A builder of machining cells needs a floor-mounted six-axis industrial arm to mill and deburr large castings and mouldings. Each cell is laid out for one customer's hall, with a different tool each time. The same arm must therefore suit them all and connect to the builder's own control cabinet, which stands apart.

Cutting loads reverse constantly, and the tool path must not show it. Chips and coolant splash reach the whole arm, at 5 to 40 °C. If power fails, every joint must hold. With the drives off, a fitter must be able to free any one joint from the floor.

The builder buys 40 arms a year. The cabinet's two leads end in heavy rectangular connectors of size 24 B.

| Need | Target or limit |
|---|---|
| Payload | 150 kg, centre of gravity up to 200 mm ahead of the tool face and 100 mm off its axis |
| Cutting | 100 kg spindle, same centre, with a steady 500 N in any direction, 400 mm ahead of the face |
| Reach, vertical axis to wrist centre | 2.0 m |
| Step in the path when a joint reverses | 0.1 mm at most |
| Turn about the vertical | ±150° at 80°/s |
| Wrist tilt; tool roll | ±100°; ±300° |
| Tool face | ISO 9409-1-160-6-M10 |
| Services | 24 V, 2 A and six signals at the wrist; compressed air at the elbow |
| Supply | 400 V three-phase, 8 kW mean |
| Mass | 1,200 kg at most |
| Floor space of the base with its connectors | 0.85 × 1.2 m at most |
| Factory cost without cabinet | EUR 65,000 |
| One-off tooling | EUR 80,000 |

## Design

### What each joint must hold

The worst pose is the arm stretched level. I use link lengths of 800 mm (A2 to A3) and 840 mm (to the wrist centre), with 210 mm more to the tool face. The forearm line lies 170 mm above A3, and A2 stands 350 mm ahead of A1. Reach is 350 + 800 + √(840² + 170²) = 2,007 mm.

The payload loads A2 with 150 × 9.81 × 2.08 = 3.1 kNm. The links add an estimated 4.2 kNm there and 1.2 kNm at A3. The cutting case is slightly worse at most joints.

| Axis | Needed, kNm | Rated / peak, kNm | Motor | Total ratio |
|---|---|---|---|---|
| A1 | 1.3 (500 N × 2.6 m) | 4.2 / 10.5 | 5.5 kW | 180 |
| A2 | 7.4 | 8.0 / 20 | 8.2 kW | 220 |
| A3 | 3.2 | 3.6 / 9.0 | 5.5 kW | 180 |
| A4 | 0.76 | 0.98 / 2.45 | 2 kW | 150 |
| A5 | 0.76 | 0.80 / 2.0 | 2 kW | 145 |
| A6 | 0.15 | 0.45 / 1.1 | 1.2 kW | 120 |

A1 is sized for acceleration. The stretched arm has about 1,750 kg m², half of it payload (150 × 2.4²). At peak torque it reaches 100°/s in 0.3 s.

The motor brakes hold through the gearing: at A2, 60 Nm × 220 = 13 kNm.

### Layout

| Choice | Taken | Rejected, and why |
|---|---|---|
| Carrying A2's load | Reducer and motor alone | Balancer: an estimated 7.4 kNm is inside the rating. It adds mass, cost and friction that changes sign at every reversal |
| Lower arm | On one side of the shoulder | Fork: shoulder and A2 motor span 545 mm, and the fork would have to pass outside both |
| Leads at A1 and A4 | Up the middle of hollow reducers | Outside loop: it must wrap through 340° or more where chips fall |
| Drive of A5 | Motor crosswise in the forearm, toothed belt | Motor in line: it would stand at least 150 mm beyond the belt cover |
| Links | Ductile iron | Aluminium: equal stiffness needs about 34 mm of wall for 14 mm of iron. That saves some 8% of mass, in a dearer metal |

Hollow reducers leave no room for a motor on the axis, so A1 and A4 get spur stages of 27:135 and 32:128 teeth. At A1's peak the tooth force is 10,500 / 36 / 0.135 = 2.2 kN. On teeth 30 mm wide, of module 2, that gives about 100 MPa in bending.

### Seeing past the gearing

One arc minute of lost motion at A2 moves the tool by 0.6 mm at full stretch. An encoder on the motor cannot see it. Every axis therefore has an inductive scale on its output side and a reading head on the neighbouring link, wired to the drive's second encoder input.

The scales must stay clean. A V-ring guards A1, wipers guard A2, A3 and A6, and rubber gaskets or sealant lie under the covers of the dry rooms.

### Links and joints

The lower arm is a closed casting, 300 to 335 mm deep in the plane of swing, with 14 mm walls. Bending by 7.4 kNm gives only about 7 MPa, so stiffness sets the section.

Twenty-three M16 screws on a 116 mm radius tie it to A2. With 130 kN of preload each and friction of 0.15, they hold 52 kNm against a peak of 20. A spigot centres each link and a diamond pin clocks it.

At A5 the reducer sits in one cheek of the fork and a ball bearing in the other. Two fixed seats would fight each other. The reducer's case therefore has 0.4 mm of float and is tightened last.

The base stands on eight M24 anchors at 347 mm radius. A2's peak torque pulls the most loaded one with 2 × 20,000 / (8 × 0.347) = 14 kN. Wider feet would eat into the floor space for little gain.

### Leads through five joints

The harness enters through a box behind the base, rises through A1 and crosses to the arm in a conduit. A second conduit takes it over the elbow into A4. Both conduit elbows on the arm swivel. Torsion cable rated at 360° a metre twists by an estimated 255° a metre at A1 and 340° at A4.

At A5 three leads lie coiled like a clock spring under the cable cover. They plug in at sockets beside the coil, so they can be renewed alone.

A board in the box, fed with 24 V, has one button for each brake and an enable button. A sliding pane guards them. Without the mains the buttons would be dead, and a trapped person could not be freed. A 19 Wh battery on the floor of the box therefore feeds them too. A large brake takes 0.9 A, or 22 W, so the battery, when new and full, can hold one joint free for 19 / 22 = 0.86 hours, or about 50 minutes. It is to be tried every year.

### End of travel

A1's lug meets a sleeved 40 mm pin at about 171°. Motor peak puts 10.5 / 0.312 = 34 kN on the pin. It is soft steel and yields fully at about 48 kN (10,667 mm³ × 235 MPa / 52 mm), rising toward 80 kN as the steel hardens, so in a crash the pin bends and spares the castings.

A2's forward buffer is only 145 mm from the axis. A resting arm loads it with 7.3 / 0.145 = 50 kN, about 10 MPa over its 80 mm diameter. A gusset and a buttress carry that into the shoulder. In a crash the drive's peak adds 20 / 0.145 = 138 kN; the shelf's strength under both must be worked out before release.

### Forty a year

The tooling allowance must cover twelve castings, which rules out metal dies. Sand moulds with printed cores suit the volume and allow closed links. Hobbing the gears last, in tempered steel, saves grinding the flanks.

| Pieces | Material | Process and what it asks |
|---|---|---|
| Base, turret, lower arm, elbow, forearm, wrist body | Ductile iron | Sand-cast, milled; 4 mm stock on machined faces |
| Drum, connection box, cable housing, motor hood, two forearm covers | Aluminium A356 | Sand-cast, milled; 2.5 mm stock |
| Gears, trunnion, tool flange | 42CrMo4 | Turned; gears hobbed |
| A4 collar and output flange | C45 | Turned from thick tube |
| Wrist ring; stop pin | 6061-T6; S235 | Turned |
| Guide tubes and their flanges | Stainless 304 | Welded, then ground for seals |
| Lids and caps; bright pads | S235; stainless 304 | Laser-cut; flat shapes only |
| Window frame, connector hood, socket bracket | PA12 | Powder-printed |
| Gaskets; pane | NBR or foam; acrylic | Laser-cut |

Motors, reducers, scales, bearings, seals, conduits, connectors and the release battery are bought.

### Building and servicing it

1. The drum, A1 reading head, stop pin and guide tube go on the base. The tube then leads the turret down, so the scale clears its head.
2. The A2 drive goes into the shoulder, and the lower arm is screwed on through the opening that its lower cap later closes.
3. The elbow is built on the bench and joined through the upper cap's opening.
4. The forearm is bolted to A4 through 20 mm holes in the fork. The A5 motor, wrist, reducer and belt follow.
5. The harness is pulled in and the grease filled; then the covers close.

Each greased reducer has an inlet and a vent on its motor side.

### Check against the brief

| Target | Verdict |
|---|---|
| Payload | Not yet shown: A2 needs 7.3 of 8.0 kNm, with the links estimated. Their moment must be worked out before release; above 4.8 kNm, A2 needs lighter links or a larger reducer |
| Cutting | Not yet shown: A2 as above, at 7.4 kNm. A5 needs 0.76 of 0.80 kNm; spindle and cut take 0.72, and the wrist's own share is to be worked out too. Stiffness to be tested |
| Reach | Met: 2,007 mm |
| Reversal step | To be tested. At A2 it allows 0.1 / 2,260 rad, or 9 arc seconds, which the chosen scale must resolve |
| Turn and speed | Met: ±170° at 100°/s, with the motor at 3,000 rpm |
| Tilt; roll | Met: ±120°; ±360° |
| Tool face | Met: 160 mm circle, M10, 10 mm pin, 100 mm recess |
| Services | Met: socket on the wrist, air coupling on the elbow |
| Cabinet's connectors | Met in size: two 24 B housings on the box. Their contact layout is still to be agreed with the builder |
| Supply | 400 V met; 8 kW mean to be tested on a real cycle |
| Mass | Estimated at 970 to 1,060 kg; to be weighed |
| Floor space | Met up to the sockets: 0.74 × 1.07 m. The cabinet's plugs have 0.126 m left, to be checked against their hoods |
| Freeing joints | Met by the release buttons, and by their battery when the mains fail. A freed joint can let the arm or the tool drop, so both must be slung first; a warning beside the buttons is not in the model yet |
| Holding joints | Met by the motor brakes at five joints. Missed at A5, which holds only while its belt is whole. Before the arm is released for building, A5 must get a second brake on its reducer's input, for at least 760 / 100 = 7.6 Nm. That input ends level with the pulley. Still to be worked out are a longer input, a stand that carries the brake across the belt, and a deeper belt cover that clears the lower arm when the forearm is rolled and folded. The drive must close this brake when motor and scale disagree, as after a broken belt, and A5's button must free both brakes. The model has none of this yet |
| Chips, coolant, temperature | To be tested |
| Factory cost; tooling | Not costed. Iron links, sand moulds, laser-cut lids and unground flanks serve them |

I accept these weak spots:

- Tempered gear flanks wear sooner than hardened ones; their life is to be tested.
- Lifting the full load at full stretch and 80°/s takes 7.3 × 1.4 = 10 kW, so A2 can do it only briefly.
- The leads in A4 use nearly all their permitted twist: 180° / 0.53 m = 340° of 360° a metre.
- The stop pin and buffers must be renewed after a crash.

design.py (build123d, millimetres) builds the pieces and their assembly, and ends with product, the parts list, where each made piece names the folder of its shop programs. Its other words: bodies: what moves as one, the first standing still; joins: how the copies of a body hold; joints: a tree, each at 0 in the pose drawn; couples: gears, screws, belts and cables; cables: drawn only; order: each copy with the way it comes from, and how far; show: about six seconds of the product at work; stands: false if it is held, hung or bolted down; mounted: what a wall, door or bench holds; comes_out: pulls right out; slack: loose by nature, but captive; yearly: how many are made in a year; spec: the ratings, loads, sizes and flows of such a product; drives: what moves each axis; tools: tool points with their payload. Part 1 of 6:

FILE: design.py
"""Six-axis machining arm: 150 kg payload, 2.0 m reach, a scale behind the gearing of every axis."""

import math
from collections import namedtuple
from functools import cache

from build123d import *

# ---------------------------------------------------------------- axes
A2_X, A2_Z = 350, 650
ARM_LENGTH = 800
A4_RISE = 170
FOREARM_LENGTH = 840
FLANGE_X = 210
A3_Z = A2_Z + ARM_LENGTH
A4_Z = A3_Z + A4_RISE
A5_X = A2_X + FOREARM_LENGTH

STOCK = 4  # on machined faces of iron castings
LIGHT_STOCK = 2.5  # on aluminium castings
DRAFT = 1.5
LEAD_IN = 1
FIT = 0.04  # play of a spigot in its seat, off the spigot
SPIGOT_FITS = {100: FIT, 250: 0.05, 400: 0.15}  # up to that diameter; the widest seats are milled round, and scatter more
BOND, BEARING_FIT = 0.03, 0.015  # a bearing's play in its housing, filled with a retaining compound that a puller parts; its interference on a ground seat
END_PLAY = 1  # behind the outer ring of a bearing that only steadies a reducer's shaft
SHEET_GASKET, SHEET_GASKET_GAP = 1, 0.8  # rubber under the covers of the dry rooms, and what the screws squeeze it to

# ---------------------------------------------------------------- standard parts
PITCH = {3: 0.5, 4: 0.7, 5: 0.8, 6: 1, 8: 1.25, 10: 1.5, 12: 1.75, 16: 2, 20: 2.5}
FINE_PITCH = 1.5  # of plugs, glands and couplings
CORE_DRILL = {3: 2.5, 4: 3.3, 5: 4.2, 6: 5, 8: 6.8, 10: 8.5, 12: 10.2, 16: 14, 20: 17.5}
CLEARANCE = {3: 3.4, 4: 4.5, 5: 5.5, 6: 6.6, 8: 9, 10: 11, 12: 13.5, 16: 17.5, 20: 21, 24: 26}
CAP_HEAD = {3: (5.5, 2.5), 4: (7, 3), 5: (8.5, 4), 6: (10, 5), 8: (13, 6), 10: (16, 8), 12: (18, 10), 16: (24, 14)}  # ISO 4762: head, key
BUTTON_HEAD = {4: (7.6, 2.2, 2.5), 5: (9.5, 2.75, 3), 6: (10.5, 3.3, 4), 8: (14, 4.4, 5)}  # ISO 7380: head, height, key
SUNK_HEAD = 2.24  # ISO 10642: head over thread

Bolts = namedtuple("Bolts", "r count d")
# Servomotors with IEC 60072 flanges; key: DIN 6885 width, height, length
Motor = namedtuple("Motor", "side corner length flange spigot bolts shaft shaft_length key rotor_d tip_thread")
MOTOR_192 = Motor(192, 36, 345, 18, 180, Bolts(107.5, 4, 12), 38, 80, (10, 8, 63), 112, 12)
MOTOR_155 = Motor(155, 30, 270, 14, 130, Bolts(82.5, 4, 10), 32, 58, (10, 8, 45), 88, 12)
MOTOR_126 = Motor(126, 19, 200, 12, 110, Bolts(65, 4, 8), 24, 48, (8, 7, 36), 72, 8)
MOTOR_96 = Motor(96, 13, 170, 10, 80, Bolts(50, 4, 6), 19, 40, (6, 6, 28), 54, 6)
SHAFT_SHOULDER = 4
SPIGOT_HEIGHT, SOCKET_LENGTH = 3.5, 20
KEY_FIT = 0.02  # a P9 seat grips its key
MOTOR_GASKET = 0.5  # under the two motors whose pinions run in grease; drawn as their screws squeeze it

# Cycloidal reducers; lengths run back from the output face
Reducer = namedtuple("Reducer", "flange_d body_d nose_d out_d nose flange_from flange_to length case_bolts out_bolts hollow input_d input_to")
REDUCER_1 = Reducer(400, 340, 316, 280, 9, 104, 134, 150, Bolts(185, 16, 12), Bolts(115, 12, 16), 92, 180, 188)
REDUCER_2 = Reducer(370, 320, 320, 270, 29, 43, 73, 151, Bolts(172, 30, 12), Bolts(116, 24, 16), 0, 60, 209)
REDUCER_3 = Reducer(295, 256, 256, 200, 29, 43, 68, 126, Bolts(137, 24, 10), Bolts(85, 24, 12), 0, 55, 275)
REDUCER_4 = Reducer(250, 210, 0, 200, 27, 27, 51, 95, Bolts(115, 12, 10), Bolts(91, 12, 8), 60, 138, 119)
REDUCER_5 = Reducer(190, 0, 160, 136, 10, 60, 72, 72, Bolts(87, 12, 8), Bolts(54, 12, 10), 0, 24, 99)
REDUCER_6 = Reducer(170, 140, 140, 124, 16, 22, 37, 67, Bolts(77, 16, 6), Bolts(52, 16, 8), 0, 32, 93)
GREASED = (REDUCER_1, REDUCER_2, REDUCER_3, REDUCER_4)  # the two in the wrist come sealed
GREASE_WAY, PORT_CORD = 8, 12  # old grease leaves each reducer through its output face; bore of the O-ring there
GREASE_PORTS = {REDUCER_1: (126, 0), REDUCER_4: (72, 270)}  # radius and angle; the solid reducers have a plug in the middle
NOSE_FLOAT = 0.4  # the case of A5 finds its place by the bearing in the other cheek, and is tightened last
UNIT_GAP = 0.1
INPUT_COLLAR = (6, 16)  # the input runs in bearings of its own: step, width
OUTPUT_PILOT = 6
DOWEL, SMALL_DOWEL = (8, 16), (6, 14)  # diamond pins: the pilot centres a link, the pin only clocks it
PIN_FIT = 0.02  # their shank is so much over size, their head under
CORD = 3  # O-rings on the reducers' spigots and round the guide tubes
CORD_GROOVE = (2.4, 4.2, 8)  # depth, width, distance from the flange

# Spur stages of the two hollow axes
Stage = namedtuple("Stage", "module pinion wheel angle width")
STAGE_1 = Stage(2, 27, 135, 130, 30)
STAGE_4 = Stage(1.5, 32, 128, 25, 24)
BACKLASH = 0.05
GEAR_BOLTS_1, GEAR_BOLTS_4 = Bolts(82, 8, 6), Bolts(62, 6, 5)  # a driver passes beside the bearing, which is pressed on first
GEAR_SINKS = {6: (11, 7), 5: (10, 6)}  # counterbores by thread, across and deep: the heads lie under the gear's face, clear of the cast bearing boss
GEAR_BORE_1, GEAR_BORE_4 = 100, 64
GEAR_PILOT = 3
PINION_LENGTH_1, PINION_LENGTH_4 = 74, 64
PINION_HUB_1, PINION_HUB_4 = 47, 40
BEARING_1, BEARING_4, BEARING_5 = (110, 140, 16), (80, 100, 10), (70, 110, 20)  # 6822, 6816, 6014
TUBE_BEARING = (45, 75, 10)  # 16009: keeps the A4 scale running true
SEAL_1, SEAL_2, SEAL_3, SEAL_4 = (88, 110, 12), (60, 80, 10), (55, 80, 10), (45, 68, 8)  # DIN 3760
SEAL_FIT = (0.3, 0.8)  # over its bore, under its shaft
DRAWN_1, DRAWN_4 = (88.9, 4), (50, 5)  # stock tube and its wall
TUBE_1 = (SEAL_1[0], DRAWN_1[0] - 2 * DRAWN_1[1], 130, 5.8, DRAWN_1[0])  # ground, bore, flange, flange thickness, flange seat
TUBE_4 = (SEAL_4[0], DRAWN_4[0] - 2 * DRAWN_4[1], 84, 3.8, 46)
TUBE_SEAT = 16  # in the reducer's carrier
TUBE_CONE_1, TUBE_CONE_4 = (2.3, 8), (1.6, 5)  # lead-in for O-ring and seal: depth, length
TUBE_BOLTS_1, TUBE_BOLTS_4 = Bolts(55, 4, 6), Bolts(36, 4, 4)

# Inductive output encoders
SCALE_WALL, SCALE_WIDTH, SCALE_GAP = 8, 14, 1
HEAD = (16, 40, 14)  # radial, along the ring, axial
HEAD_HOLE = 14
HEAD_SOCKET, HEAD_GRIP = (10, 8), 9.6  # keyed M8 socket; under its sunk screws
SCALE_SHOULDER = 3
LEAD_WAY = 12  # passes an M8 plug; a split grommet closes it
PULLER_BOLTS = {4: Bolts(29, 2, 4), 5: Bolts(45, 2, 5)}  # the two rings that cover a bearing can be drawn off

# Seals of the rooms of the scales
V_RING = (400, 8, 9)  # A1: shaft, fitted width, room for it
WIPERS = {2: 380, 3: 304, 6: 216}  # axial wipers, by their seats
WIPER_SECTION, WIPER_GAP, LIP_PRESS = 7, 5, 0.3

# Conduit system, nominal width 56
CONDUIT_D = 66
FITTING_FLANGE = (106, 80, 8)
FITTING_HOLES = [(x, y) for x in (-45, 45) for y in (-29, 29)]
FITTING_D, FITTING_BORE, SOCKET_D = 78, 62, 86
FITTING_NECK, FITTING_BEND, FITTING_REACH, STRAIGHT_REACH = 22, 42, 58, 56
SWIVEL_NECK, SWIVEL_BEAD, SWIVEL_PLAY = 69, (75, 3), 0.2  # the two elbows on the arm turn in their flanges, and follow the conduit
CLAMP_D, CLAMP_WIDTH, CLAMP_HEIGHT, CLAMP_GRIP = 118, 40, 60, 20
CLAMP_HOLES = [(-45, 0), (45, 0)]

# Harness: diameter, y in the cable entry of the box, place in the bundle
Lead = namedtuple("Lead", "d entry lane")
A2_POWER_D, POWER_D, WRIST_POWER_D, SIGNAL_D, TOOL_LEAD_D, BOARD_LEAD_D, PAIRS_D, EARTH_D, HOSE_D = 20, 14, 9, 5, 6, 8, 10, 4, 6
LEADS = {
    "A1 motor": Lead(POWER_D, 87, (11, -22)), "A2 motor": Lead(A2_POWER_D, 18, (-7, -23)), "A3 motor": Lead(POWER_D, 70, (20, 0)),
    "A4 motor": Lead(WRIST_POWER_D, 0, (-19, 0)), "A5 motor": Lead(WRIST_POWER_D, 53, (6, 0)), "A6 motor": Lead(WRIST_POWER_D, 36, (-5, 0)),
    "A1 head": Lead(SIGNAL_D, -112, None), "A2 head": Lead(SIGNAL_D, -98, (-19, -17)), "A3 head": Lead(SIGNAL_D, -28, (14, 11)),
    "A4 head": Lead(SIGNAL_D, -70, (-13, 9)), "A5 head": Lead(SIGNAL_D, -42, (5, 9)), "A6 head": Lead(SIGNAL_D, -56, (-3, 9)),
    "tool": Lead(TOOL_LEAD_D, -84, (0, -9)), "air": Lead(HOSE_D, None, (10, 19)),
    "base earth": Lead(EARTH_D, 132, None), "turret earth": Lead(EARTH_D, 122, (21, -14)), "arm earth": Lead(EARTH_D, 112, (0, 19)), "elbow earth": Lead(EARTH_D, 102, (-9, 18)),
}
BRANCH_LANES = {"A1 motor": (12, 0), "A2 motor": (-8, 0), "A2 head": (2, 15), "turret earth": (4, -12)}
CONDUIT_LANES = {name: lead.lane for name, lead in LEADS.items() if lead.lane and name not in BRANCH_LANES}
NECK_LANES = {name: LEADS[name].lane for name in ("A5 motor", "A6 motor", "A5 head", "A6 head", "tool")}
COIL_LANES = {"A6 motor": (3.5, 0), "A6 head": (-4.5, 3.4), "tool": (-4.5, -2.9)}
TRUNNION_LANES = {"A6 motor": (-4, 15), "A6 head": (0, 3), "tool": (9, 12)}
INSERT_WIDTH, INSERT_FIT, GRIP_PLAY = 14, 1.2, 0.2  # split rubber inserts grip the leads as their seat squeezes them
EARTH_WASHER, LUG_T, LUG_END = (6.4, 11, 0.7), 2, (22, 0, 3)

# Bright pads: length, width, corner radius, half the distance of the two screws
PADS = {"Pad": (52, 36, 9, 15), "Mark plate": (72, 20, 9.5, 20), "Small pad": (46, 18, 8.5, 12), "Long pad": (145, 26, 12, 30)}
PAD_T = 4
PLUG_D, SMALL_PLUG_D, PLUG_LENGTH, AIR_THREAD = 20, 16, 12, (12, 24)
DRAIN_SCREW = (12, 10)  # thread, length

# End stops
Buffer = namedtuple("Buffer", "d height thread length")
BUFFER_50, BUFFER_60, BUFFER_80 = Buffer(50, 25, 10, 10), Buffer(60, 30, 12, 12), Buffer(80, 36, 12, 14)
STOP_PIN, STOP_COLLAR, STOP_SLEEVE = (40, 59, 68), (48, 3), (56, 40)  # diameter, lengths under and over the collar's seat; across, high; across, high

# ---------------------------------------------------------------- base, about the foot of A1
FLOOR_PAD_D, UNDERSIDE = 66, 20
FOOT_TOP, RIM_TOP, DECK_Z = 54, 100, 152
BASE_PROFILE = [(0, UNDERSIDE), (370, UNDERSIDE), (368, RIM_TOP), (254, DECK_Z + STOCK), (0, DECK_Z + STOCK)]
BASE_ROOM = [(0, -30), (352, -30), (349, 86), (252, 134), (165, 134), (160, 142), (0, 142)]
FOOT_OUTLINE = [(300, -124), (377, -120), (438, -61), (438, 61), (377, 120), (300, 124)]
FOOT_ANGLES = (45, 135, 225, 315)
ANCHORS = [(345, -38), (345, 38)]
JACK_HOLES = [(398, -38), (398, 38)]
SPOT_D, SPOT_Z = 46, 51
RIB_OUT, RIB_IN, BASE_WALL, HUB_R = 168, 108, 18, 220
BAY_Z = 93
BAY_HOLES = [(-45, -326), (45, -326), (0, -272)]
BOSS_D, BOSS_Z = 368, 182
A1_FACE = BOSS_Z - OUTPUT_PILOT
DECK_UNDER = 146
TUNNEL_X, TUNNEL_HALF, TUNNEL_TOP, TUNNEL_R = -414, 172, 221, 242
TUNNEL_FLANGE = (22, 192)
TUNNEL_MOUTH = (148, 40, 202)  # half width, sill, head
TUNNEL_BOLTS = [(y, z) for y in (-174, 174) for z in (60, 125, 190)]
A1_STOP_X, A1_STOP_BOSS, A1_STOP_RIB = -312, 76, 30  # a boss and a rib under the roof carry the pin
AIR_PORT, SPARE_PORT = (-362, 33), (-356, -30)
ROOF_SCREWS = [(-396, -148), (-396, 148)]
FOOT_EDGE, FOOT_GROOVE = 4, 9
A1_OUTLET_Z, A1_OUTLET_RIB = 126, (140, 14, 104)  # x from, half width, underside
HARNESS_GUIDE_AT = (-208, 130)  # x, z
BASE_EARTH_X = -86
RATING_PLATE, RATING_AT = (116, 68, 1), (-333, 179)
RATING_HOLES = [(x, y) for x in (-52, 52) for y in (-28, 28)]

DRUM_FLANGE_Z, DRUM_TOP = 164, 329
DRUM_PROFILE = [(186, DECK_Z - LIGHT_STOCK), (235, DECK_Z - LIGHT_STOCK), (234.3, 176), (233, 177), (230, 305), (215, DRUM_TOP), (215, DRUM_TOP + LIGHT_STOCK), (203, DRUM_TOP + LIGHT_STOCK), (203, 326), (221, 300), (223, DRUM_FLANGE_Z), (186, DRUM_FLANGE_Z)]
DRUM_BOLTS = Bolts(197, 6, 6)
DRUM_RECESS = (196, 26, 6)  # for the clamps of the mill: out to, width, depth
DRUM_PAD_Y, DRUM_PAD_Z = -237, 193
DRUM_COVER, DRUM_WINDOW = (104, 72), (64, 34)
DRUM_COVER_HOLES = [(x, y) for x in (-43, 0, 43) for y in (-27, 27)]
PORT_ANGLES, PORT_R, PORT_Z, PORT_PLATE = (-109, -71), 237, 181, (46, 54)
POST = (22, -227, 20, 318)  # x, y, side, top
DRUM_MARK = (-76, 229, 314)  # angle, radius, z

# ---------------------------------------------------------------- connection box
GASKET_T, GASKET_GAP, GASKET_HOLE = 1.5, 1, 10.5  # foam, squeezed down to a washer at each screw
BOX_REAR, BOX_FRONT, BOX_HALF, BOX_BOTTOM, BOX_TOP, BOX_WALL, BOX_LIP = -671, TUNNEL_X, 243, 17, 256, 8, 20
BOX_NOSE = (-381, 71, 225)  # front, half width, underside
NOSE_ROOF = 17  # the nose is cored out from below
NOSE_RIB = (20, 120, 250)  # width, y of its foot, z of its top
BOX_MOUTH = (208, 50, 222)
LID_T = 3
LID_HOLES = [*((BOX_REAR + 10, y) for y in (-232, -78, 78, 232)), *((x, y) for x in (-545, BOX_FRONT - 10) for y in (-232, 232)), *((x, y) for x in (BOX_FRONT - 10,) for y in (-84, 84)), (-394, -58), (-394, 58)]
LID_STRIP = (22, 6)  # along the far edge, under three of the screws: width, thickness
STRIP_HOLES = [(x, y) for x, y in LID_HOLES if y > BOX_HALF - LID_STRIP[0]]
REAR_PLATE_Z, REAR_PLATE, REAR_PLATE_T = 136, (482, 212), 4
REAR_HOLES = [(x, y) for x in (-222, -74, 74, 222) for y in (-97, 97)]
SOCKETS = [(-110, 0), (110, 0)]  # Han 24 B bulkhead housings
SOCKET_CUT, SOCKET_FLANGE, SOCKET_HOLES = (35, 112), (44, 140), [(x, y) for x in (-16, 16) for y in (-65, 65)]
WINDOW_AT = (-543, 195)
FRAME, FRAME_OPENING, PANE = (222, 84, 22), (190, 54), (198, 73, 3)
FRAME_HOLES = [(-66, -36.5), (66, -36.5)]
BUTTON_D, BUTTON_PITCH, BUTTONS = 16, 24, 7
PANE_TAB = (36, 12)  # to lift it by
BOARD, BOARD_DROP, STANDOFF = (196, 90, 1.6), 12, 20
BOARD_HOLES = [(side * x, y) for x, y in ((90, 38), (90, -24), (36, -5)) for side in (-1, 1)]  # screwed from outside, behind the frame
TERMINALS_AT, TERMINALS, EARTH_AT = (-545, 90), (70, 200, 58), (-634, 170)
RAIL, BOARD_TERMINALS = (35, 7.5), (-65, 45)
BATTERY_AT, BATTERY, BATTERY_FOOT, BATTERY_HOLES = (-543, -95), (110, 84, 26), 4, [(-66, 0), (66, 0)]  # under the leads, and clear of the screws of the cable entry
VENTS, VENT_D = [(x, y) for x in (-625, -465) for y in (-205, 205)], 12  # the mill's clamps pass here too
ENTRY, ENTRY_OPENING, ENTRY_HOLES = (324, 60, 22), (284, 30), [(x, y) for x in (-153, 153) for y in (-13, 13)]
BUTTON_GASKET, BUTTON_GASKET_GAP = (176, 28, 3), 2

# ---------------------------------------------------------------- turret, about the foot of A1
NECK_Z = A1_FACE + REDUCER_1.flange_to
TURRET_TOP, CEILING = 440, 402
TURRET_PROFILE = [(0, NECK_Z - STOCK), (200, NECK_Z - STOCK), (200, 332), (215, 332), (215, 405), (212, 411), (203, 415), (197, 431), (190, 435), (0, 436)]
GEAR_ROOM = [(0, 280), (166, 280), (166, 338), (182, 350), (182, 398), (168, 414), (100, 414), (88, CEILING), (66, CEILING), (66, 414), (48, 414), (48, 470), (0, 470)]
GEAR_CASE, GEAR_CASE_REST = [(70, -92), (250, -92), (250, 92), (70, 92)], 226  # its far corner is flat, to rest on
HUMP_X, HUMP_R = -95, 219
HUMP_ROOM = [(160, 350), (182, 350), (196, 364), (196, 406), (188, 414), (160, 414)]  # the hump is cored out from the gear room
SHOULDER_R, SHOULDER_NEAR, SHOULDER_FAR = 200, -100, 63
SHOULDER_OUTLINE = [(100, 420), (100, 626), (138, 644), (192, 773), (350, 650), (505, 524), (383, 380), (372, 352), (300, 336), (190, 336), (190, 420)]
SHOULDER_POCKET = [(122, 456), (122, 612), (175, 636), (390, 540), (390, 422), (350, 374), (226, 374), (226, 456)]
POCKET_FLOOR = -76
SHOULDER_ROOM = [(0, -120), (82, -120), (82, -96), (35, -96), (35, -68), (84, -68), (100, -44), (164, -44), (164, 4), (156, 12), (156, 44), (183, 44), (183, 120), (0, 120)]
A2_FACE, A2_MOTOR_Y, A2_BOSS_D = -113, 100, 252
FIN_TOP, FIN_Y = 644, (-129, -73)
FIN_OUTLINE = [(66, 420), (66, FIN_TOP), (146, FIN_TOP), (146, 420)]
CHIN_Y = -135
A2_BUFFER_AT = (495, -180, 444)
CHIN_OUTLINE = [(207, 457), (207, 338), (335, 338), (537, 400), (537, A2_BUFFER_AT[2]), (448, A2_BUFFER_AT[2]), (448, 457)]
# The shelf of the buffer has a gusset behind it, and runs back into the shoulder as a buttress
CHIN_PLAN = [(200, CHIN_Y), (434, CHIN_Y), (453, -172), (453, -222), (545, -222), (545, -182), (436, 0), (370, 0), (370, -90), (200, -90)]
BUTTRESS_X, BUTTRESS_TOP = 430, 466  # it rises from the shelf toward the shoulder
CHIN_TAB = [(209, 345), (224, 298), (255, 290), (360, 350)]
CHIN_POCKET = (405, 420, 50, 50, 22)  # x, z, width, height, depth
CHIN_COVER_AT, CHIN_COVER, CHIN_WINDOW = (282, 412), (130, 88), (76, 40)
CHIN_COVER_HOLES = [(-55, 35), (55, 35), (-55, -33), (55, -33), (-24, -29), (24, -29)]
A1_LUG = (278, 338, 260, 18)  # x from, x to, underside, half width
A1_LUG_WEB = (242, 9)  # x from, half width
A1_LUG_ROOT = (302, 34, 340)  # it widens from this height, to this half width, at this height
FIN_PLATE_AT, FIN_PLATE, FIN_PLATE_HOLES = (126, 470), (38, 44), [(10, 13), (-10, -13)]
TURRET_EARTH_AT = (20, 150)
A2_HEAD_ANGLE, A2_LEAD_AT = -134, (294, -84)
CLAMP_1_AT, CLAMP_1_Z = (-55, -285), 386

HOUSING_D, HOUSING_TOP, HOUSING_WALL = 160, 577, 8
HOUSING_BOLTS, HOUSING_LID_BOLTS = Bolts(62, 4, 6), Bolts(73.5, 8, 5)
OUTLET_ANGLE, OUTLET_R, OUTLET_Z = 222, 86, 524
OUTLET_POCKET, OUTLET_WALL = (88, 66), 15  # the pad is cored out from inside
BRANCH_ANGLE, BRANCH_D = 68, 50

# ---------------------------------------------------------------- lower arm, about A2
# z, half width, y of the outer face's edges, y of its crown, y of the inner face's edges
ARM_ROWS = [(-5, 168, -207, -230, -140), (85, 166, -235, -264, -140), (175, 164, -262, -297, -141), (265, 161, -287, -326, -143), (355, 158, -311, -350, -155),
            (445, 155, -334, -369, -187), (535, 152, -349, -380, -232), (625, 151, -352, -383, -261), (715, 151, -339, -361, -266), (805, 151, -316, -330, -267)]
ARM_WALL, ARM_RIDGE, ARM_CORNER = 14, 5, 8
# z, cap's seat on the axis, its tilt, hub, collar, inner face, collar width, cap, its screws, opening, wall behind the reducer
Hub = namedtuple("Hub", "z seat_y tilt r collar_r face_y collar cap_r screw_r opening_r wall_y")
HUB_2 = Hub(0, -241, -20, 183, 189, -105, 30, 177, 161, 146, -141)
HUB_3 = Hub(ARM_LENGTH, -342, 17, 157, 163, -258, 18, 153, 144, 128, -290)
A3_FACE = -266
ARM_REST = (-394, 60)  # a level rest for the first set-up, milled away with the cap's seat: y, width
CAP_T, CAP_SCREWS = 6, 8
CAP_OUTLET_2, CAP_OUTLET_3 = 88, -58
HATCH_Z, HATCH, HATCH_WINDOW, HATCH_SINK = (354, 524), (100, 100, 2), 60, 3.5
HATCH_HOLES = [(x, y) for x in (-40, 40) for y in (-40, 40)]
ARM_PADS = [(x, z) for x in (-73, 73) for z in (256, 605)]
ARM_MARK_Z = 206
# Lugs on the inner side. Leaning back, the arm sets a buffer on the turret's fin; the buffers of the elbow meet the other lug
A2_BACK_STOP, A2_STOP_R, A2_STOP_Y = -62, 258, -101
A2_STOP_LUG = [(0, -31), (-44, -31), (-72, 52), (0, 52)]  # from the buffer's middle: along the swing, toward the arm
A3_STOPS, A3_STOP_ANGLE, A3_STOP_R, A3_STOP_Y = (66.5, -91.5), -141, 191, -212
A3_STOP_LUG, A3_STOP_ROOT = (170, 218, 22, 27), (150, 34, -262, 28)  # from, to, half thickness, half width; from, half width, y, thickness
FLANK_PAD = (128, 110, 200)  # the wall is thick where it lands on the forward buffer: x, z from, z to
HEAD_WINDOW, HEAD_WINDOW_ANGLES = (25, 60), (-48, 54)  # the reading heads come out through the hubs: at A2 = 86, at A3 = 0
ARM_EARTH_X = 86

# ---------------------------------------------------------------- elbow, about A3
ELBOW_R, ELBOW_NEAR, ELBOW_BACK = 161, -253, -100
A3_MOTOR_Y, A3_NECK_D = 13, 204
ELBOW_ROOM = [(0, -30), (61, -30), (61, -9), (33, -9), (33, 16), (78, 18), (86, 28), (90, 100), (98, 124), (132, 124), (132, 164), (124, 172), (124, 202), (145, 202), (145, 270), (0, 270)]
A4_FACE, A4_MOTOR_X = 305, 120
A4_SEAT, A4_MOUTH = A4_FACE - REDUCER_4.flange_to, A4_FACE - REDUCER_4.flange_from
BARREL_R = 138
BARREL_PROFILE = [(0, 123), (122, 123), (BARREL_R, 148), (BARREL_R, A4_MOUTH + STOCK), (0, A4_MOUTH + STOCK)]
BARREL_ROOM = [(0, 100), (33, 100), (33, 126), (30, 126), (30, 150), (46, 150), (46, 156), (60, 156), (66, 141), (104, 141), (112, 150), (112, 196), (101, 206), (101, A4_SEAT + STOCK), (122, A4_SEAT + STOCK), (122, 320), (0, 320)]
TRAY = (-159, -112, 192, 104, 266)  # rear, near, far, underside, rim
TRAY_WALL, TRAY_CHAMFER, TRAY_LEDGE = 14, 12, 14
MOTOR_WALL = [(-100, 104), (192, 104), (192, 276), (168, 294), (-20, 294), (-100, 250)]
GUSSET, GUSSET_X = [(-104, -72), (-62, -72), (128, -48), (142, 0), (142, 110), (-104, 110)], (112, 132)
FRAME_OUTLINE = [(52, 135), (68, 204), (157, 197), (203, 169), (203, 85), (195, 44), (135, 38)]
FRAME_INSIDE = [(68, 128), (81, 187), (152, 182), (188, 160), (188, 86), (182, 58), (140, 54)]
FRAME_Y, FRAME_RIB, FRAME_RIB_Y = -172, [(126, 92), (135, 84), (197, 152), (188, 162)], -145
PLUG_LEAN = 30  # the drill passes over the frame
SIDE_COVER_X, SIDE_COVER_Y, SIDE_COVER = 241, -146, (70, 104)
SIDE_COVER_HOLES = [(x, y) for x in (-26, 26) for y in (-43, 0, 43)]
A3_LUG = [(120, 0), (218, 0), (218, 16), (104, 68)]  # from the buffer's seat: outward, backward
A3_LUG_PADS = [(-42, -245, -104), (104, -245, -150)]  # angle, y from, y to
SIDE_CAP_AT, BARREL_SCREWS = (231, -137), [(114, 156), (141, 156)]  # x, y; angle, x
A3_HEAD_ANGLE, TOP_COVER_ANGLE, TOP_COVER_Y = 54, 80, -217
TOP_COVER, TOP_WINDOW = (70, 60), (32, 38)
TOP_COVER_HOLES = [(x, y) for x in (-27, 27) for y in (-22, 22)]
HOOD = (-128, 122, -62, 187, 318)  # rear, front, near, far, top
HOOD_SLOPE = [(136, 318), (198, 278)]
HOOD_FLANGE, HOOD_WALL = 6, 5
HOOD_HOLES = [(x, -90) for x in (-145, -20, 100)] + [(-145, 185)]
TRAY_PLATE_T, TRAY_INLET = 6, (-40, 200)
TRAY_PLATE_HOLES = [(y, z) for y in (-105, 185) for z in (112, 146, 243)] + [(40, 111)]
CLAMP_2_AT = (58, 16)
A3_LEAD_R, A3_LEAD_Y, A3_DUCT, A3_GLAND_AT = 157, -233, (16, 30), (-112, -20)
AIR_OUTLET_AT, ELBOW_EARTH_AT = (-128, 219), (-60, -68)
COLLAR_D, COLLAR_T = 294, 22
OUTPUT_FLANGE_D, OUTPUT_FLANGE_T, OUTPUT_BORE, OUTPUT_SPIGOT = 204, 50, 86, 98

# ---------------------------------------------------------------- forearm and wrist, about the wrist centre
NECK_X = A4_FACE + OUTPUT_FLANGE_T - FOREARM_LENGTH
NECK_WALL_X = NECK_X + 22
NECK_PROFILE = [(0, NECK_X - STOCK), (82, NECK_X - STOCK), (83, -470), (97, -462), (102, -454), (104, -410), (100, -385), (84, -315), (0, -315)]
NECK_BORE, NECK_SEAT = 82, 142  # the seat of the screws is faced from behind, through the bore
NECK_ROOM = [(0, -520), (NECK_BORE / 2 - STOCK, -520), (NECK_BORE / 2 - STOCK, NECK_WALL_X + STOCK), (74, NECK_WALL_X + STOCK), (75, -452), (88, -440), (90, -410), (72, -320), (0, -320)]
NECK_BOLTS = Bolts(60, 12, 12)
FORK_X, ACCESS_D, ACCESS_PAD = -167, 20, (152, 132)  # screws and driver pass straight through the wall of the fork
CHEEK_OUT, CHEEK_IN = 148, 118
CHEEK_REAR, CHEEK_SLOPE = (-352, 84), 13
NEAR_R, FAR_R = 132, 118
FOREARM_CORNER = [(-430, 56), (-350, 156), (-430, 156)]
SLOT_OUTLINE = [(200, -150), (-240, -150), (-195, -80), (FORK_X, -48), (FORK_X, 48), (-195, 80), (-240, 150), (200, 150)]
FOREARM_ROOM = [(-400, -59), (-222, -101), (-203, -74), (-179, -49), (-179, 49), (-203, 74), (-222, 101), (-400, 59)]
FOREARM_ROOM_PLAN = [(-410, -55), (-348, -132), (-160, -132), (-160, 135), (-346, 135), (-410, 55)]  # it follows the slanted corners, and leaves them a wall of 16
A5_STOP_ANGLE, A5_STOP, A5_STOP_WIDTH = 122, (121, 145, 30), 30  # faces that meet the nose of the wrist: from, to, depth
A5_FACE, A5_MOTOR_X, A5_MOTOR_Y = -74, -251.7, -125  # the centre distance of a 720-8M belt
BELT_SLOT = 6
PULLEY_TEETH, BELT_PITCH, PULLEY_Y, PULLEY_WIDTH, BELT_WIDTH = (22, 32), 8, -149, 25, 20
PULLEY_KEY, PULLEY_HUB = (8, 7, 18), A5_MOTOR_Y - SHAFT_SHOULDER - PULLEY_Y
FOREARM_HATCH_X, FOREARM_HATCH, FOREARM_WINDOW = -281, (100, 150, 2), (60, 110)
FOREARM_HATCH_HOLES = [(x, y) for x in (-41, 41) for y in (-66, 0, 66)]
COVER_DEPTH, COVER_RIM, COVER_BEVEL, COVER_WALL, COVER_SEAT = 40, 9, 27, 5, 9
COVER_INSET, COVER_SCREW_X, COVER_SCREW_ANGLES = 10, (-248, -136), (22.5, 67.5, 112.5)
COVER_BOSS, COVER_BORE = 20, 10  # round each screw, inside; its counterbore
COVER_SPOT_D, COVER_SPOT_Z = 13, 13  # a level spot is cast into the bevel, for the counterbore to start on
A5_BEARING_Y = 124
# The three leads of the wrist lie coiled under the cable cover, like a clock spring, and are plugged in beside it
COIL_Y, COIL_R, COIL_TURNS, COIL_BEND = 174, (78, 52), 2, 27
BRACKET_AT, BRACKET, BRACKET_WALL, BRACKET_HOLES = (-160, -40), (36, 110, 4), (88, 33), [(-12, -48), (-12, 48)]
WRIST_SOCKETS, WRIST_SOCKET_Y, WRIST_SOCKET_LENGTH = {"tool": -28, "A6 motor": 0, "A6 head": 28}, 19, 30

WRIST_NEAR, WRIST_FAR, WRIST_R = -80, 106, 92
WRIST_ROOM, WRIST_CORNER, WRIST_TAIL = (-57, 90, 78), 8, -36  # near, far, half height; its chamfers; where roof and floor end
WRIST_ROOM_END_D = 204  # the room's front corners are bevelled at 45 degrees to this circle, and leave the shoulder a wall of 8
A6_FACE, A6_MOTOR_X = 182, 85
A6_SEAT = A6_FACE - REDUCER_6.flange_to
NOSE_R = 105
NOSE_PROFILE = [(0, 84), (90, 84), (100, 96), (101, 124), (NOSE_R, 128), (NOSE_R, A6_SEAT + STOCK), (0, A6_SEAT + STOCK)]
TRUNNION_FLANGE, TRUNNION_BORE, TRUNNION_BOLTS, TRUNNION_PILOT = (100, 8), 50, Bolts(43, 6, 6), 62
A5_SCALE_D = 68
CAP_HOOD, CAP_HOOD_AT, CAP_HOOD_WALL = (60, 148, 32), (16, 22), 4
CAP_HOOD_HOLES = [(x, y) for x in (-23, 23) for y in (-66, 66)]
TOOL_SOCKET = (34, 15)  # across the hood, above its rim
SOCKET_WALL, SOCKET_NUT, SOCKET_STUD = 5, (19, 4), 10
TOOL_D, TOOL_T, TOOL_HUB, TOOL_BORE = 200, 24, 146, 80
TOOL_RECESS = (100, 8)  # ISO 9409-1-160-6-M10: recess 100 H7, circle and pin
TOOL_CIRCLE, TOOL_PIN, TOOL_SINK = 80, 10, 16.5
RING_D, RING_FROM, RING_TO, RING_BORE, RING_SCREW_X, RING_SCREWS = 230, 150, 206, 214, 197, 8
A6_SCALE_X, A6_HEAD_ANGLE, A6_SPACER = 168, -60, 22
SCALE_SEATS = {1: REDUCER_1.nose_d, 2: REDUCER_2.out_d, 3: REDUCER_3.out_d, 4: TUBE_4[0], 5: A5_SCALE_D, 6: TOOL_HUB}
SCALE_HUBS = {**SCALE_SEATS, 4: 56, 5: 96}  # these two rings reach out over a bearing
HEAD_ON_CASE = {REDUCER_2: A2_HEAD_ANGLE, REDUCER_3: A3_HEAD_ANGLE}


# ================================================================ frames, patterns and features
def spigot_radius(d):
    return (d - next(play for most, play in SPIGOT_FITS.items() if d <= most)) / 2


def up(z, x=0, y=0):
    return Plane((x, y, z), (1, 0, 0), (0, 0, 1))


def down(z, x=0, y=0):
    return Plane((x, y, z), (1, 0, 0), (0, 0, -1))


def near(y, x=0, z=0):
    return Plane((x, y, z), (1, 0, 0), (0, -1, 0))


def far(y, x=0, z=0):
    return Plane((x, y, z), (-1, 0, 0), (0, 1, 0))


def front(x, y=0, z=0):
    return Plane((x, y, z), (0, 1, 0), (1, 0, 0))


def rear(x, y=0, z=0):
    return Plane((x, y, z), (0, -1, 0), (-1, 0, 0))


def polar(r, angle):
    return r * math.cos(math.radians(angle)), r * math.sin(math.radians(angle))


def moved(plane, x=0, y=0, z=0, turn=0):
    return Plane(plane.location * Pos(x, y, z) * Rot(0, 0, turn))


def flipped(plane):
    return Plane(plane.origin, plane.x_dir, -plane.z_dir)


def radial(plane, r, angle, along=0):
    """The plane that touches a cylinder about the given plane's normal; its y runs along the axis."""
    return Plane(plane.location * Rot(0, 0, angle) * Pos(r, 0, along) * Rot(90, 0, 0) * Rot(0, 90, 0))


def across_swing(plane, r, angle, along, offset, side):
    """A plane that lies offset from a ray, and faces round the given plane's normal (1) or against that (-1)."""
    place = moved(radial(plane, r, angle, along), offset)
    return Plane(place.origin, place.z_dir, place.x_dir * side)


def spots(plane, points):
    return [moved(plane, x, y) for x, y in points]


def ring_points(bolts, start=None):
    start = 180 / bolts.count if start is None else start
    return [polar(bolts.r, start + 360 * k / bolts.count) for k in range(bolts.count)]


def ring(plane, bolts, start=None):
    return spots(plane, ring_points(bolts, start))


def ring_except(plane, bolts, *left_out):
    """A ring that starts at 0, without the places at these angles."""
    return [p for k, p in enumerate(ring(plane, bolts, 0)) if 360 * k / bolts.count not in left_out]


def outline(plane, points, radius=0):
    with BuildSketch(plane) as sketch:
        area = sum(a[0] * b[1] - b[0] * a[1] for a, b in zip(points, points[1:] + points[:1]))
        Polygon(*(points if area > 0 else points[::-1]), align=None)
        if radius:
            fillet(sketch.vertices(), radius)
    return sketch.sketch


def rectangle(x0, x1, y0, y1):
    return [(x0, y0), (x1, y0), (x1, y1), (x0, y1)]


def centred(length, width):
    return rectangle(-length / 2, length / 2, -width / 2, width / 2)


def octagon(length, width, corner):
    a, b = length / 2, width / 2
    return [(a - corner, -b), (a, corner - b), (a, b - corner), (a - corner, b), (corner - a, b), (-a, b - corner), (-a, corner - b), (corner - a, -b)]


def prism(plane, points, height, radius=0, taper=0, mode=Mode.ADD):
    return extrude(outline(plane, points, radius), height, dir=plane.z_dir, taper=taper, mode=mode)


def block(plane, length, width, height, radius=0, taper=0, mode=Mode.ADD):
    return prism(plane, centred(length, width), height, radius, taper, mode)


def turned(plane, profile, mode=Mode.ADD):
    """A profile of (radius, height) turned about the plane's normal."""
    return revolve(outline(Plane(plane.origin, plane.x_dir, -plane.y_dir), profile), Axis(plane.origin, plane.z_dir), mode=mode)


def rod(plane, d, start, end, taper=0, bore=0, mode=Mode.ADD):
    narrowing = abs(end - start) * math.tan(math.radians(taper))
    return turned(plane, [(bore / 2, start), (d / 2, start), (d / 2 - narrowing, end), (bore / 2, end)], mode)


def boss(plane, length, width, depth, radius):
    """A cast pad whose face lies in the plane."""
    block(flipped(plane), length, width, depth, radius)


# A hole runs from its plane inward. kind: "clear", "tap", "ream"; sink: diameter of a countersink or of a counterbore, with its depth
Hole = namedtuple("Hole", "plane d depth kind sink sink_depth pitch", defaults=("clear", 0, 0, 0))
# A machined seat: its floor is the plane. A round one has a diameter, and an island if it is a ring; a flat has an outline
Seat = namedtuple("Seat", "plane d height fit island", defaults=(False, 0))
Flat = namedtuple("Flat", "plane points height")


def tapped(planes, d, engaged, fine=False):
    pitch = FINE_PITCH if fine else PITCH[d]
    return [Hole(p, d, engaged + math.ceil(2 * pitch), "tap", pitch=pitch) for p in planes]


def cleared(planes, d, depth, sink=0, sink_depth=0):
    return [Hole(p, CLEARANCE[d], depth, "clear", sink, sink_depth) for p in planes]


def pilot_depth(hole):
    return hole.depth + math.ceil(2 * hole.pitch)


def core_drill(hole):
    return CORE_DRILL[hole.d] if hole.pitch == PITCH[hole.d] else hole.d - hole.pitch


def hole_profile(hole):
    r = hole.d / 2
    if hole.kind == "tap":
        core = core_drill(hole) / 2
        return [(r, 0), (r, -hole.depth), (core, -hole.depth), (core, -pilot_depth(hole))]
    if hole.sink_depth:
        return [(hole.sink / 2, 0), (hole.sink / 2, -hole.sink_depth), (r, -hole.sink_depth), (r, -hole.depth)]
    if hole.sink:
        return [(hole.sink / 2, 0), (r, r - hole.sink / 2), (r, -hole.depth)]
    return [(r, 0), (r, -hole.depth)]


@cache
def hole_tool(profile):
    with BuildPart() as tool:
        turned(Plane.XY, [(0, 0.5), (profile[0][0], 0.5), *profile[profile[0][0] == profile[1][0]:], (0, profile[-1][1])])
    return tool.part.solid()


def drill(holes):
    add([hole_tool(tuple(hole_profile(h))).moved(h.plane.location) for h in holes], mode=Mode.SUBTRACT)


def seat_room(seat):
    with BuildPart() as room:
        if isinstance(seat, Flat):
            prism(seat.plane, seat.points, seat.height)
        else:
            r, inner = seat.d / 2, seat.island / 2
            wall = [(r, seat.height - LEAD_IN), (r + LEAD_IN, seat.height)] if seat.fit else [(r, seat.height)]
            turned(seat.plane, [(inner, 0), (r, 0), *wall, (inner, seat.height)])
    return room.part


def machine(seats):
    add([seat_room(s) for s in seats], mode=Mode.SUBTRACT)


def plate(points, thickness, radius=0, holes=(), d=0, windows=()):
    """A laser-cut plate on z = 0. windows: (x, y, diameter) or (x, y, length, width)."""
    with BuildPart() as part:
        with BuildSketch():
            add(outline(Plane.XY, points, radius))
            if holes:
                with Locations(*holes):
                    Circle(CLEARANCE[d] / 2, mode=Mode.SUBTRACT)
            for x, y, *size in windows:
                with Locations((x, y)):
                    if len(size) == 1:
                        Circle(size[0] / 2, mode=Mode.SUBTRACT)
                    else:
                        RectangleRounded(*size, 3, mode=Mode.SUBTRACT)
        extrude(amount=thickness)
    return part.part


def pad_holes(pads):
    return tapped([p for name, plane in pads for p in pad_screws(name, plane)], 4, 7)


def pad_screws(name, plane):
    return spots(plane, [(-PADS[name][3], 0), (PADS[name][3], 0)])


def pad_bosses(pads, depth=10):
    for name, plane in pads:
        length, width, radius, _ = PADS[name]
        boss(plane, length + 2, width + 2, depth, radius + 1)


def head_at(plane, seat_d, angle):
    """Where a reading head stands beside a scale ring on a seat of that diameter."""
    return moved(plane, *polar(seat_d / 2 + SCALE_WALL + SCALE_GAP + HEAD[0] / 2, angle), turn=angle)


def head_screws(plane):
    return spots(plane, [(0, -HEAD_HOLE), (0, HEAD_HOLE)])


def dowel_seat(plane, reducer):
    """In the ring of screws of the output face; it clocks the link to the reducer."""
    return moved(plane, 0, reducer.out_bolts.r, turn=90)


def output_screws(plane, reducer):
    """At A2 and A3 the screws stand so close that the pin takes the place of one."""
    return ring_except(plane, reducer.out_bolts, 90) if reducer in HEAD_ON_CASE else ring(plane, reducer.out_bolts)


def grease_port(output, reducer):
    return moved(output, *polar(*GREASE_PORTS[reducer]))


def wiper_seat(face, axis):
    return Seat(moved(face, z=-WIPER_SECTION), WIPERS[axis], WIPER_SECTION, True)


def buffer_hole(seat, buffer):
    return tapped([seat], buffer.thread, buffer.length)


def dowel_size(reducer):
    return SMALL_DOWEL if reducer == REDUCER_6 else DOWEL


def dowel_hole(plane, reducer, spare=2):
    d, length = dowel_size(reducer)
    return Hole(plane, d, length / 2 + spare, "ream")


def dowel_in_link(output, reducer):
    return dowel_hole(flipped(dowel_seat(output, reducer)), reducer)


def bearing_seat(bearing):
    return (bearing[0] + BEARING_FIT) / 2


def centre_distance(stage):
    return stage.module * (stage.pinion + stage.wheel) / 2


# ================================================================ base
def foot_points(points):
    return [tuple((Rot(0, 0, a) * Pos(r, t)).position)[:2] for a in FOOT_ANGLES for r, t in points]


TUNNEL_SCREWS = [rear(TUNNEL_X, y, z) for y, z in TUNNEL_BOLTS]
RATING_SEAT = near(-TUNNEL_HALF, *RATING_AT)
STOP_PIN_SEAT = up(TUNNEL_TOP - STOP_COLLAR[1], A1_STOP_X)
STOP_KEEPER_SEAT = up(TUNNEL_TOP, A1_STOP_X, STOP_PIN[0] / 2 + 17)
STOP_BOSS_Z = STOP_PIN_SEAT.origin.Z - STOP_PIN[1]
A1_OUTLET = Plane(Pos(HUB_R + 4, 0, BAY_Z) * Rot(0, -DRAFT, 0) * front(0, 0, A1_OUTLET_Z - BAY_Z).location)
A1_PORT, A1_WAY_KNEE = grease_port(up(A1_FACE), REDUCER_1).origin, A1_OUTLET.offset(-55).origin
A1_HEAD = head_at(up(BOSS_Z), REDUCER_1.nose_d, -90)
A1_LEAD_WAY = polar(174, -52)
HARNESS_GUIDE_SEAT = moved(down(HARNESS_GUIDE_AT[1], HARNESS_GUIDE_AT[0]), turn=90)
AIR_SEAT, SPARE_SEAT = up(TUNNEL_TOP, *AIR_PORT), up(TUNNEL_TOP, *SPARE_PORT)
BASE_EARTH_SEAT = moved(down(DECK_UNDER, BASE_EARTH_X), turn=-90)
BASE_TOP_SEATS = [
    Seat(up(BOSS_Z), BOSS_D + 20, STOCK + 1),
    Seat(up(DECK_Z), 2 * TUNNEL_R - 6, BOSS_Z - DECK_Z + 1, island=BOSS_D),
    Seat(up(A1_FACE), REDUCER_1.out_d, OUTPUT_PILOT, True),
    Seat(up(DECK_UNDER - STOCK - 1), TUBE_1[0] + 2 * UNIT_GAP, A1_FACE - DECK_UNDER + STOCK + 1, True),
    Seat(STOP_PIN_SEAT, STOP_COLLAR[0] + 1, STOP_COLLAR[1]),
    Seat(up(STOP_BOSS_Z - 1, A1_STOP_X), STOP_PIN[0], STOP_PIN[1] + 1, True),
    *(Seat(p, SPOT_D, 8) for p in spots(up(SPOT_Z), foot_points(ANCHORS))),
]
BASE_UNDER_SEATS = [Seat(down(DECK_UNDER), 280, STOCK + 1), *(Seat(p, FLOOR_PAD_D + 4, STOCK + 1) for p in (down(0, x, y) for x, y in foot_points(ANCHORS)))]
BASE_HOLES = [
    *cleared(spots(up(SPOT_Z), foot_points(ANCHORS)), 24, SPOT_Z + 1),
    *tapped(spots(up(FOOT_TOP), foot_points(JACK_HOLES)), 20, FOOT_TOP - UNDERSIDE + 1),
    *tapped([moved(moved(up(BAY_Z), turn=a), x, y) for a in (0, 180) for x, y in BAY_HOLES], 20, 20),
    *cleared(ring(up(A1_FACE), REDUCER_1.out_bolts), 16, A1_FACE - DECK_UNDER + 1),
    dowel_in_link(down(A1_FACE), REDUCER_1),
    *tapped(ring(down(DECK_UNDER), TUBE_BOLTS_1), 6, 14),
    *tapped(ring(up(DECK_Z), DRUM_BOLTS, 0), 6, 9),
    *tapped(head_screws(A1_HEAD), 4, 7),
    *tapped(TUNNEL_SCREWS, 8, 10),
    *tapped(spots(RATING_SEAT, RATING_HOLES), 4, 7),
    *tapped([STOP_KEEPER_SEAT], 8, 13),
    *tapped([A1_OUTLET, SPARE_SEAT], PLUG_D, PLUG_LENGTH, fine=True),
    Hole(A1_OUTLET, GREASE_WAY, 66), Hole(Plane(A1_PORT, z_dir=A1_PORT - A1_WAY_KNEE).offset(4), GREASE_WAY, (A1_PORT - A1_WAY_KNEE).length + 14),
    *tapped(spots(up(TUNNEL_TOP), ROOF_SCREWS), 5, 8),
    *tapped([AIR_SEAT], *AIR_THREAD, fine=True),
    *tapped([BASE_EARTH_SEAT], 6, 8),
    *tapped(spots(HARNESS_GUIDE_SEAT, CLAMP_HOLES), 6, 10),
    Hole(up(BOSS_Z, *A1_LEAD_WAY), LEAD_WAY, BOSS_Z - 132),  # way for the lead of the A1 head
]


@cache
def base_room():
    half, sill, head = TUNNEL_MOUTH
    with BuildPart() as room:
        turned(up(0), BASE_ROOM)
        for angle in (0, 90, 180, 270):
            prism(moved(up(-40), turn=angle), rectangle(RIB_OUT - BASE_WALL, 500, RIB_OUT - BASE_WALL, 500), 300, 20, mode=Mode.SUBTRACT)
        for angle in (0, 90, 270):
            prism(moved(up(BAY_Z - BASE_WALL), turn=angle), rectangle(HUB_R - BASE_WALL - 4, 500, -RIB_IN - BASE_WALL, RIB_IN + BASE_WALL), 200, 20, mode=Mode.SUBTRACT)
        prism(near(half), [(-450, sill), (-150, sill), (-150, 130), (-262, 130), (-262, head), (-450, head)], 2 * half, 10)
        rod(up(STOP_BOSS_Z, A1_STOP_X), A1_STOP_BOSS, 0, head, mode=Mode.SUBTRACT)
        block(up(STOP_BOSS_Z, A1_STOP_X), A1_STOP_RIB, 2 * TUNNEL_HALF, head, mode=Mode.SUBTRACT)
        start, rib_half, under = A1_OUTLET_RIB
        prism(up(under), rectangle(start, HUB_R, -rib_half, rib_half), DECK_Z, 6, mode=Mode.SUBTRACT)
    return room.part

@cache
def base_casting():
    with BuildPart() as casting:
        turned(up(0), BASE_PROFILE)
        for angle in (0, 90, 180, 270):
            prism(moved(up(FOOT_TOP), turn=angle), rectangle(RIB_OUT, 500, RIB_OUT, 500), 120, 12, -DRAFT, Mode.SUBTRACT)
        for angle in (0, 90, 270):
            prism(moved(up(BAY_Z), turn=angle), [(HUB_R + 4, -40), (HUB_R - 14, -RIB_IN), (500, -RIB_IN), (500, RIB_IN), (HUB_R - 14, RIB_IN), (HUB_R + 4, 40)], 80, 10, -DRAFT, Mode.SUBTRACT)
        for angle in FOOT_ANGLES:
            with BuildPart() as foot:
                prism(moved(up(UNDERSIDE), turn=angle), FOOT_OUTLINE, FOOT_TOP - UNDERSIDE, 12, DRAFT)
                fillet(foot.edges().group_by(Axis.Z)[-1], FOOT_EDGE)
                for seat in spots(moved(up(UNDERSIDE), turn=angle), FOOT_OUTLINE[2:4]):
                    rod(seat, FOOT_GROOVE, 0, FOOT_TOP, -DRAFT, mode=Mode.SUBTRACT)
        for x, y in foot_points(ANCHORS):
            rod(down(UNDERSIDE, x, y), FLOOR_PAD_D, 0, UNDERSIDE + STOCK, 3)
        with BuildPart() as tunnel:
            prism(front(TUNNEL_X), rectangle(-TUNNEL_HALF, TUNNEL_HALF, UNDERSIDE, TUNNEL_TOP), 250)
            fillet(tunnel.edges().filter_by(Axis.X).group_by(Axis.Z)[-1], 5)
            prism(front(TUNNEL_X), rectangle(-TUNNEL_FLANGE[1], TUNNEL_FLANGE[1], UNDERSIDE, TUNNEL_TOP), TUNNEL_FLANGE[0])
            rod(up(0), 2 * TUNNEL_R, RIM_TOP, 300, -DRAFT, mode=Mode.SUBTRACT)
        rod(up(DECK_Z), BOSS_D + 2 * STOCK, 0, BOSS_Z + STOCK - DECK_Z, DRAFT)
        rod(up(A1_FACE + STOCK), REDUCER_1.out_d - 2 * STOCK, 0, 20, -3, mode=Mode.SUBTRACT)
        rod(up(0), TUBE_1[0] - 2 * STOCK, 100, 220, mode=Mode.SUBTRACT)
        add(base_room(), mode=Mode.SUBTRACT)
        rod(up(STOP_BOSS_Z, A1_STOP_X), STOP_PIN[0] - 2 * STOCK, -1, TUNNEL_TOP, mode=Mode.SUBTRACT)
        boss(HARNESS_GUIDE_SEAT, CLAMP_D, CLAMP_WIDTH + 4, 8, 6)
    return casting.part


@cache
def make_base():
    with BuildPart() as base:
        add(base_casting())
        machine(BASE_TOP_SEATS + BASE_UNDER_SEATS)
        drill(BASE_HOLES)
    return base.part


DRUM_COVER_SEAT = near(DRUM_PAD_Y, 0, DRUM_PAD_Z)
PORT_SEATS = [radial(up(0), PORT_R, a, PORT_Z) for a in PORT_ANGLES]
POST_TOP = up(POST[3], *POST[:2])
DRUM_SEATS = [Seat(down(DECK_Z), 480, LIGHT_STOCK + 1), Seat(up(DRUM_TOP), 440, LIGHT_STOCK + 1)]
DRUM_HOLES = [
    *cleared(ring(down(DECK_Z), DRUM_BOLTS, 0), 6, DRUM_FLANGE_Z - DECK_Z + 1),
    *tapped(spots(DRUM_COVER_SEAT, DRUM_COVER_HOLES), 6, 9),
    *tapped([moved(p, 0, 4) for p in PORT_SEATS], PLUG_D, PLUG_LENGTH - LID_T, fine=True),  # blind, so that nothing gets in to the scale
    *tapped([POST_TOP], 8, 12),
]


@cache
def drum_casting():
    with BuildPart() as casting:
        turned(up(0), DRUM_PROFILE)
        boss(DRUM_COVER_SEAT, DRUM_COVER[0] + 2, DRUM_COVER[1] + 2, 17, 5)
        for seat in PORT_SEATS:
            boss(seat, *PORT_PLATE, 22, 3)
        block(up(DRUM_PAD_Z + 30, *POST[:2]), POST[2], POST[2] - 2, POST[3] - DRUM_PAD_Z - 30, 3)
        boss(radial(up(0), DRUM_MARK[1], DRUM_MARK[0], DRUM_MARK[2]), 10, 22, 13, 2)
        block(flipped(moved(DRUM_COVER_SEAT, z=1)), *DRUM_WINDOW, 30, 8, mode=Mode.SUBTRACT)
        out, width, depth = DRUM_RECESS
        for k in range(DRUM_BOLTS.count):
            prism(moved(down(DECK_Z + depth), turn=360 * (k + 0.5) / DRUM_BOLTS.count), rectangle(out - 30, out, -width / 2, width / 2), depth + LIGHT_STOCK, 4, -5, Mode.SUBTRACT)
    return casting.part


@cache
def make_drum():
    with BuildPart() as drum:
        add(drum_casting())
        machine(DRUM_SEATS)
        drill(DRUM_HOLES)
    return drum.part


# ================================================================ connection box
LID_SEAT = up(BOX_TOP)
REAR_SEAT = rear(BOX_REAR, 0, REAR_PLATE_Z)
WINDOW_SEAT = near(-BOX_HALF, *WINDOW_AT)
BUTTON_X = [BUTTON_PITCH * (k - BUTTONS // 2) for k in range(BUTTONS)]
PANEL_WALL = 14
BOARD_SEAT = far(PANEL_WALL - BOX_HALF, WINDOW_AT[0], WINDOW_AT[1] - BOARD_DROP)
BOARD_SCREWS = spots(moved(WINDOW_SEAT, y=-BOARD_DROP), BOARD_HOLES)
BOX_FLOOR = BOX_BOTTOM + 9
TERMINAL_SEAT, EARTH_SEAT = up(BOX_FLOOR + 7, *TERMINALS_AT), up(BOX_FLOOR + 7, *EARTH_AT)
TERMINAL_HOLES = [(0, -TERMINALS[1] / 2 - 10), (0, TERMINALS[1] / 2 + 10)]
BATTERY_SEAT = up(BOX_FLOOR + 7, *BATTERY_AT)
BATTERY_Z = BATTERY_SEAT.origin.Z + BATTERY[2] / 2
BOX_FRONT_WALL = 10
TERMINAL_Z = TERMINAL_SEAT.origin.Z + RAIL[1] + TERMINALS[2] / 2
ENTRY_SEAT = rear(BOX_FRONT - BOX_FRONT_WALL, 0, TERMINAL_Z)
BOX_TOP_SEATS = [Flat(LID_SEAT, rectangle(BOX_REAR - 10, BOX_NOSE[0] + 10, -BOX_HALF - 10, BOX_HALF + 10), LIGHT_STOCK + 1)]
BOX_REAR_SEATS = [Flat(REAR_SEAT, centred(2 * BOX_HALF + 20, 280), LIGHT_STOCK + 1)]
BOX_HOLES = [
    *tapped(spots(LID_SEAT, LID_HOLES), 5, 10),
    *tapped(spots(REAR_SEAT, REAR_HOLES), 5, 13),
    *cleared([front(BOX_FRONT, y, z) for y, z in TUNNEL_BOLTS], 8, BOX_FRONT_WALL + 1),
    *(Hole(p, BUTTON_D + 1, PANEL_WALL + 1) for p in spots(WINDOW_SEAT, [(x, 0) for x in BUTTON_X])),
    *tapped(spots(WINDOW_SEAT, FRAME_HOLES), 4, 15),
    *cleared(BOARD_SCREWS, 3, PANEL_WALL + 1, SUNK_HEAD * 3 + 0.4),
    *tapped(spots(TERMINAL_SEAT, TERMINAL_HOLES), 5, 7),
    *tapped(spots(BATTERY_SEAT, BATTERY_HOLES), 5, 8),
    *tapped([EARTH_SEAT], 6, 8),
    *tapped(spots(front(BOX_FRONT, 0, TERMINAL_Z), ENTRY_HOLES), 5, BOX_FRONT_WALL),
]
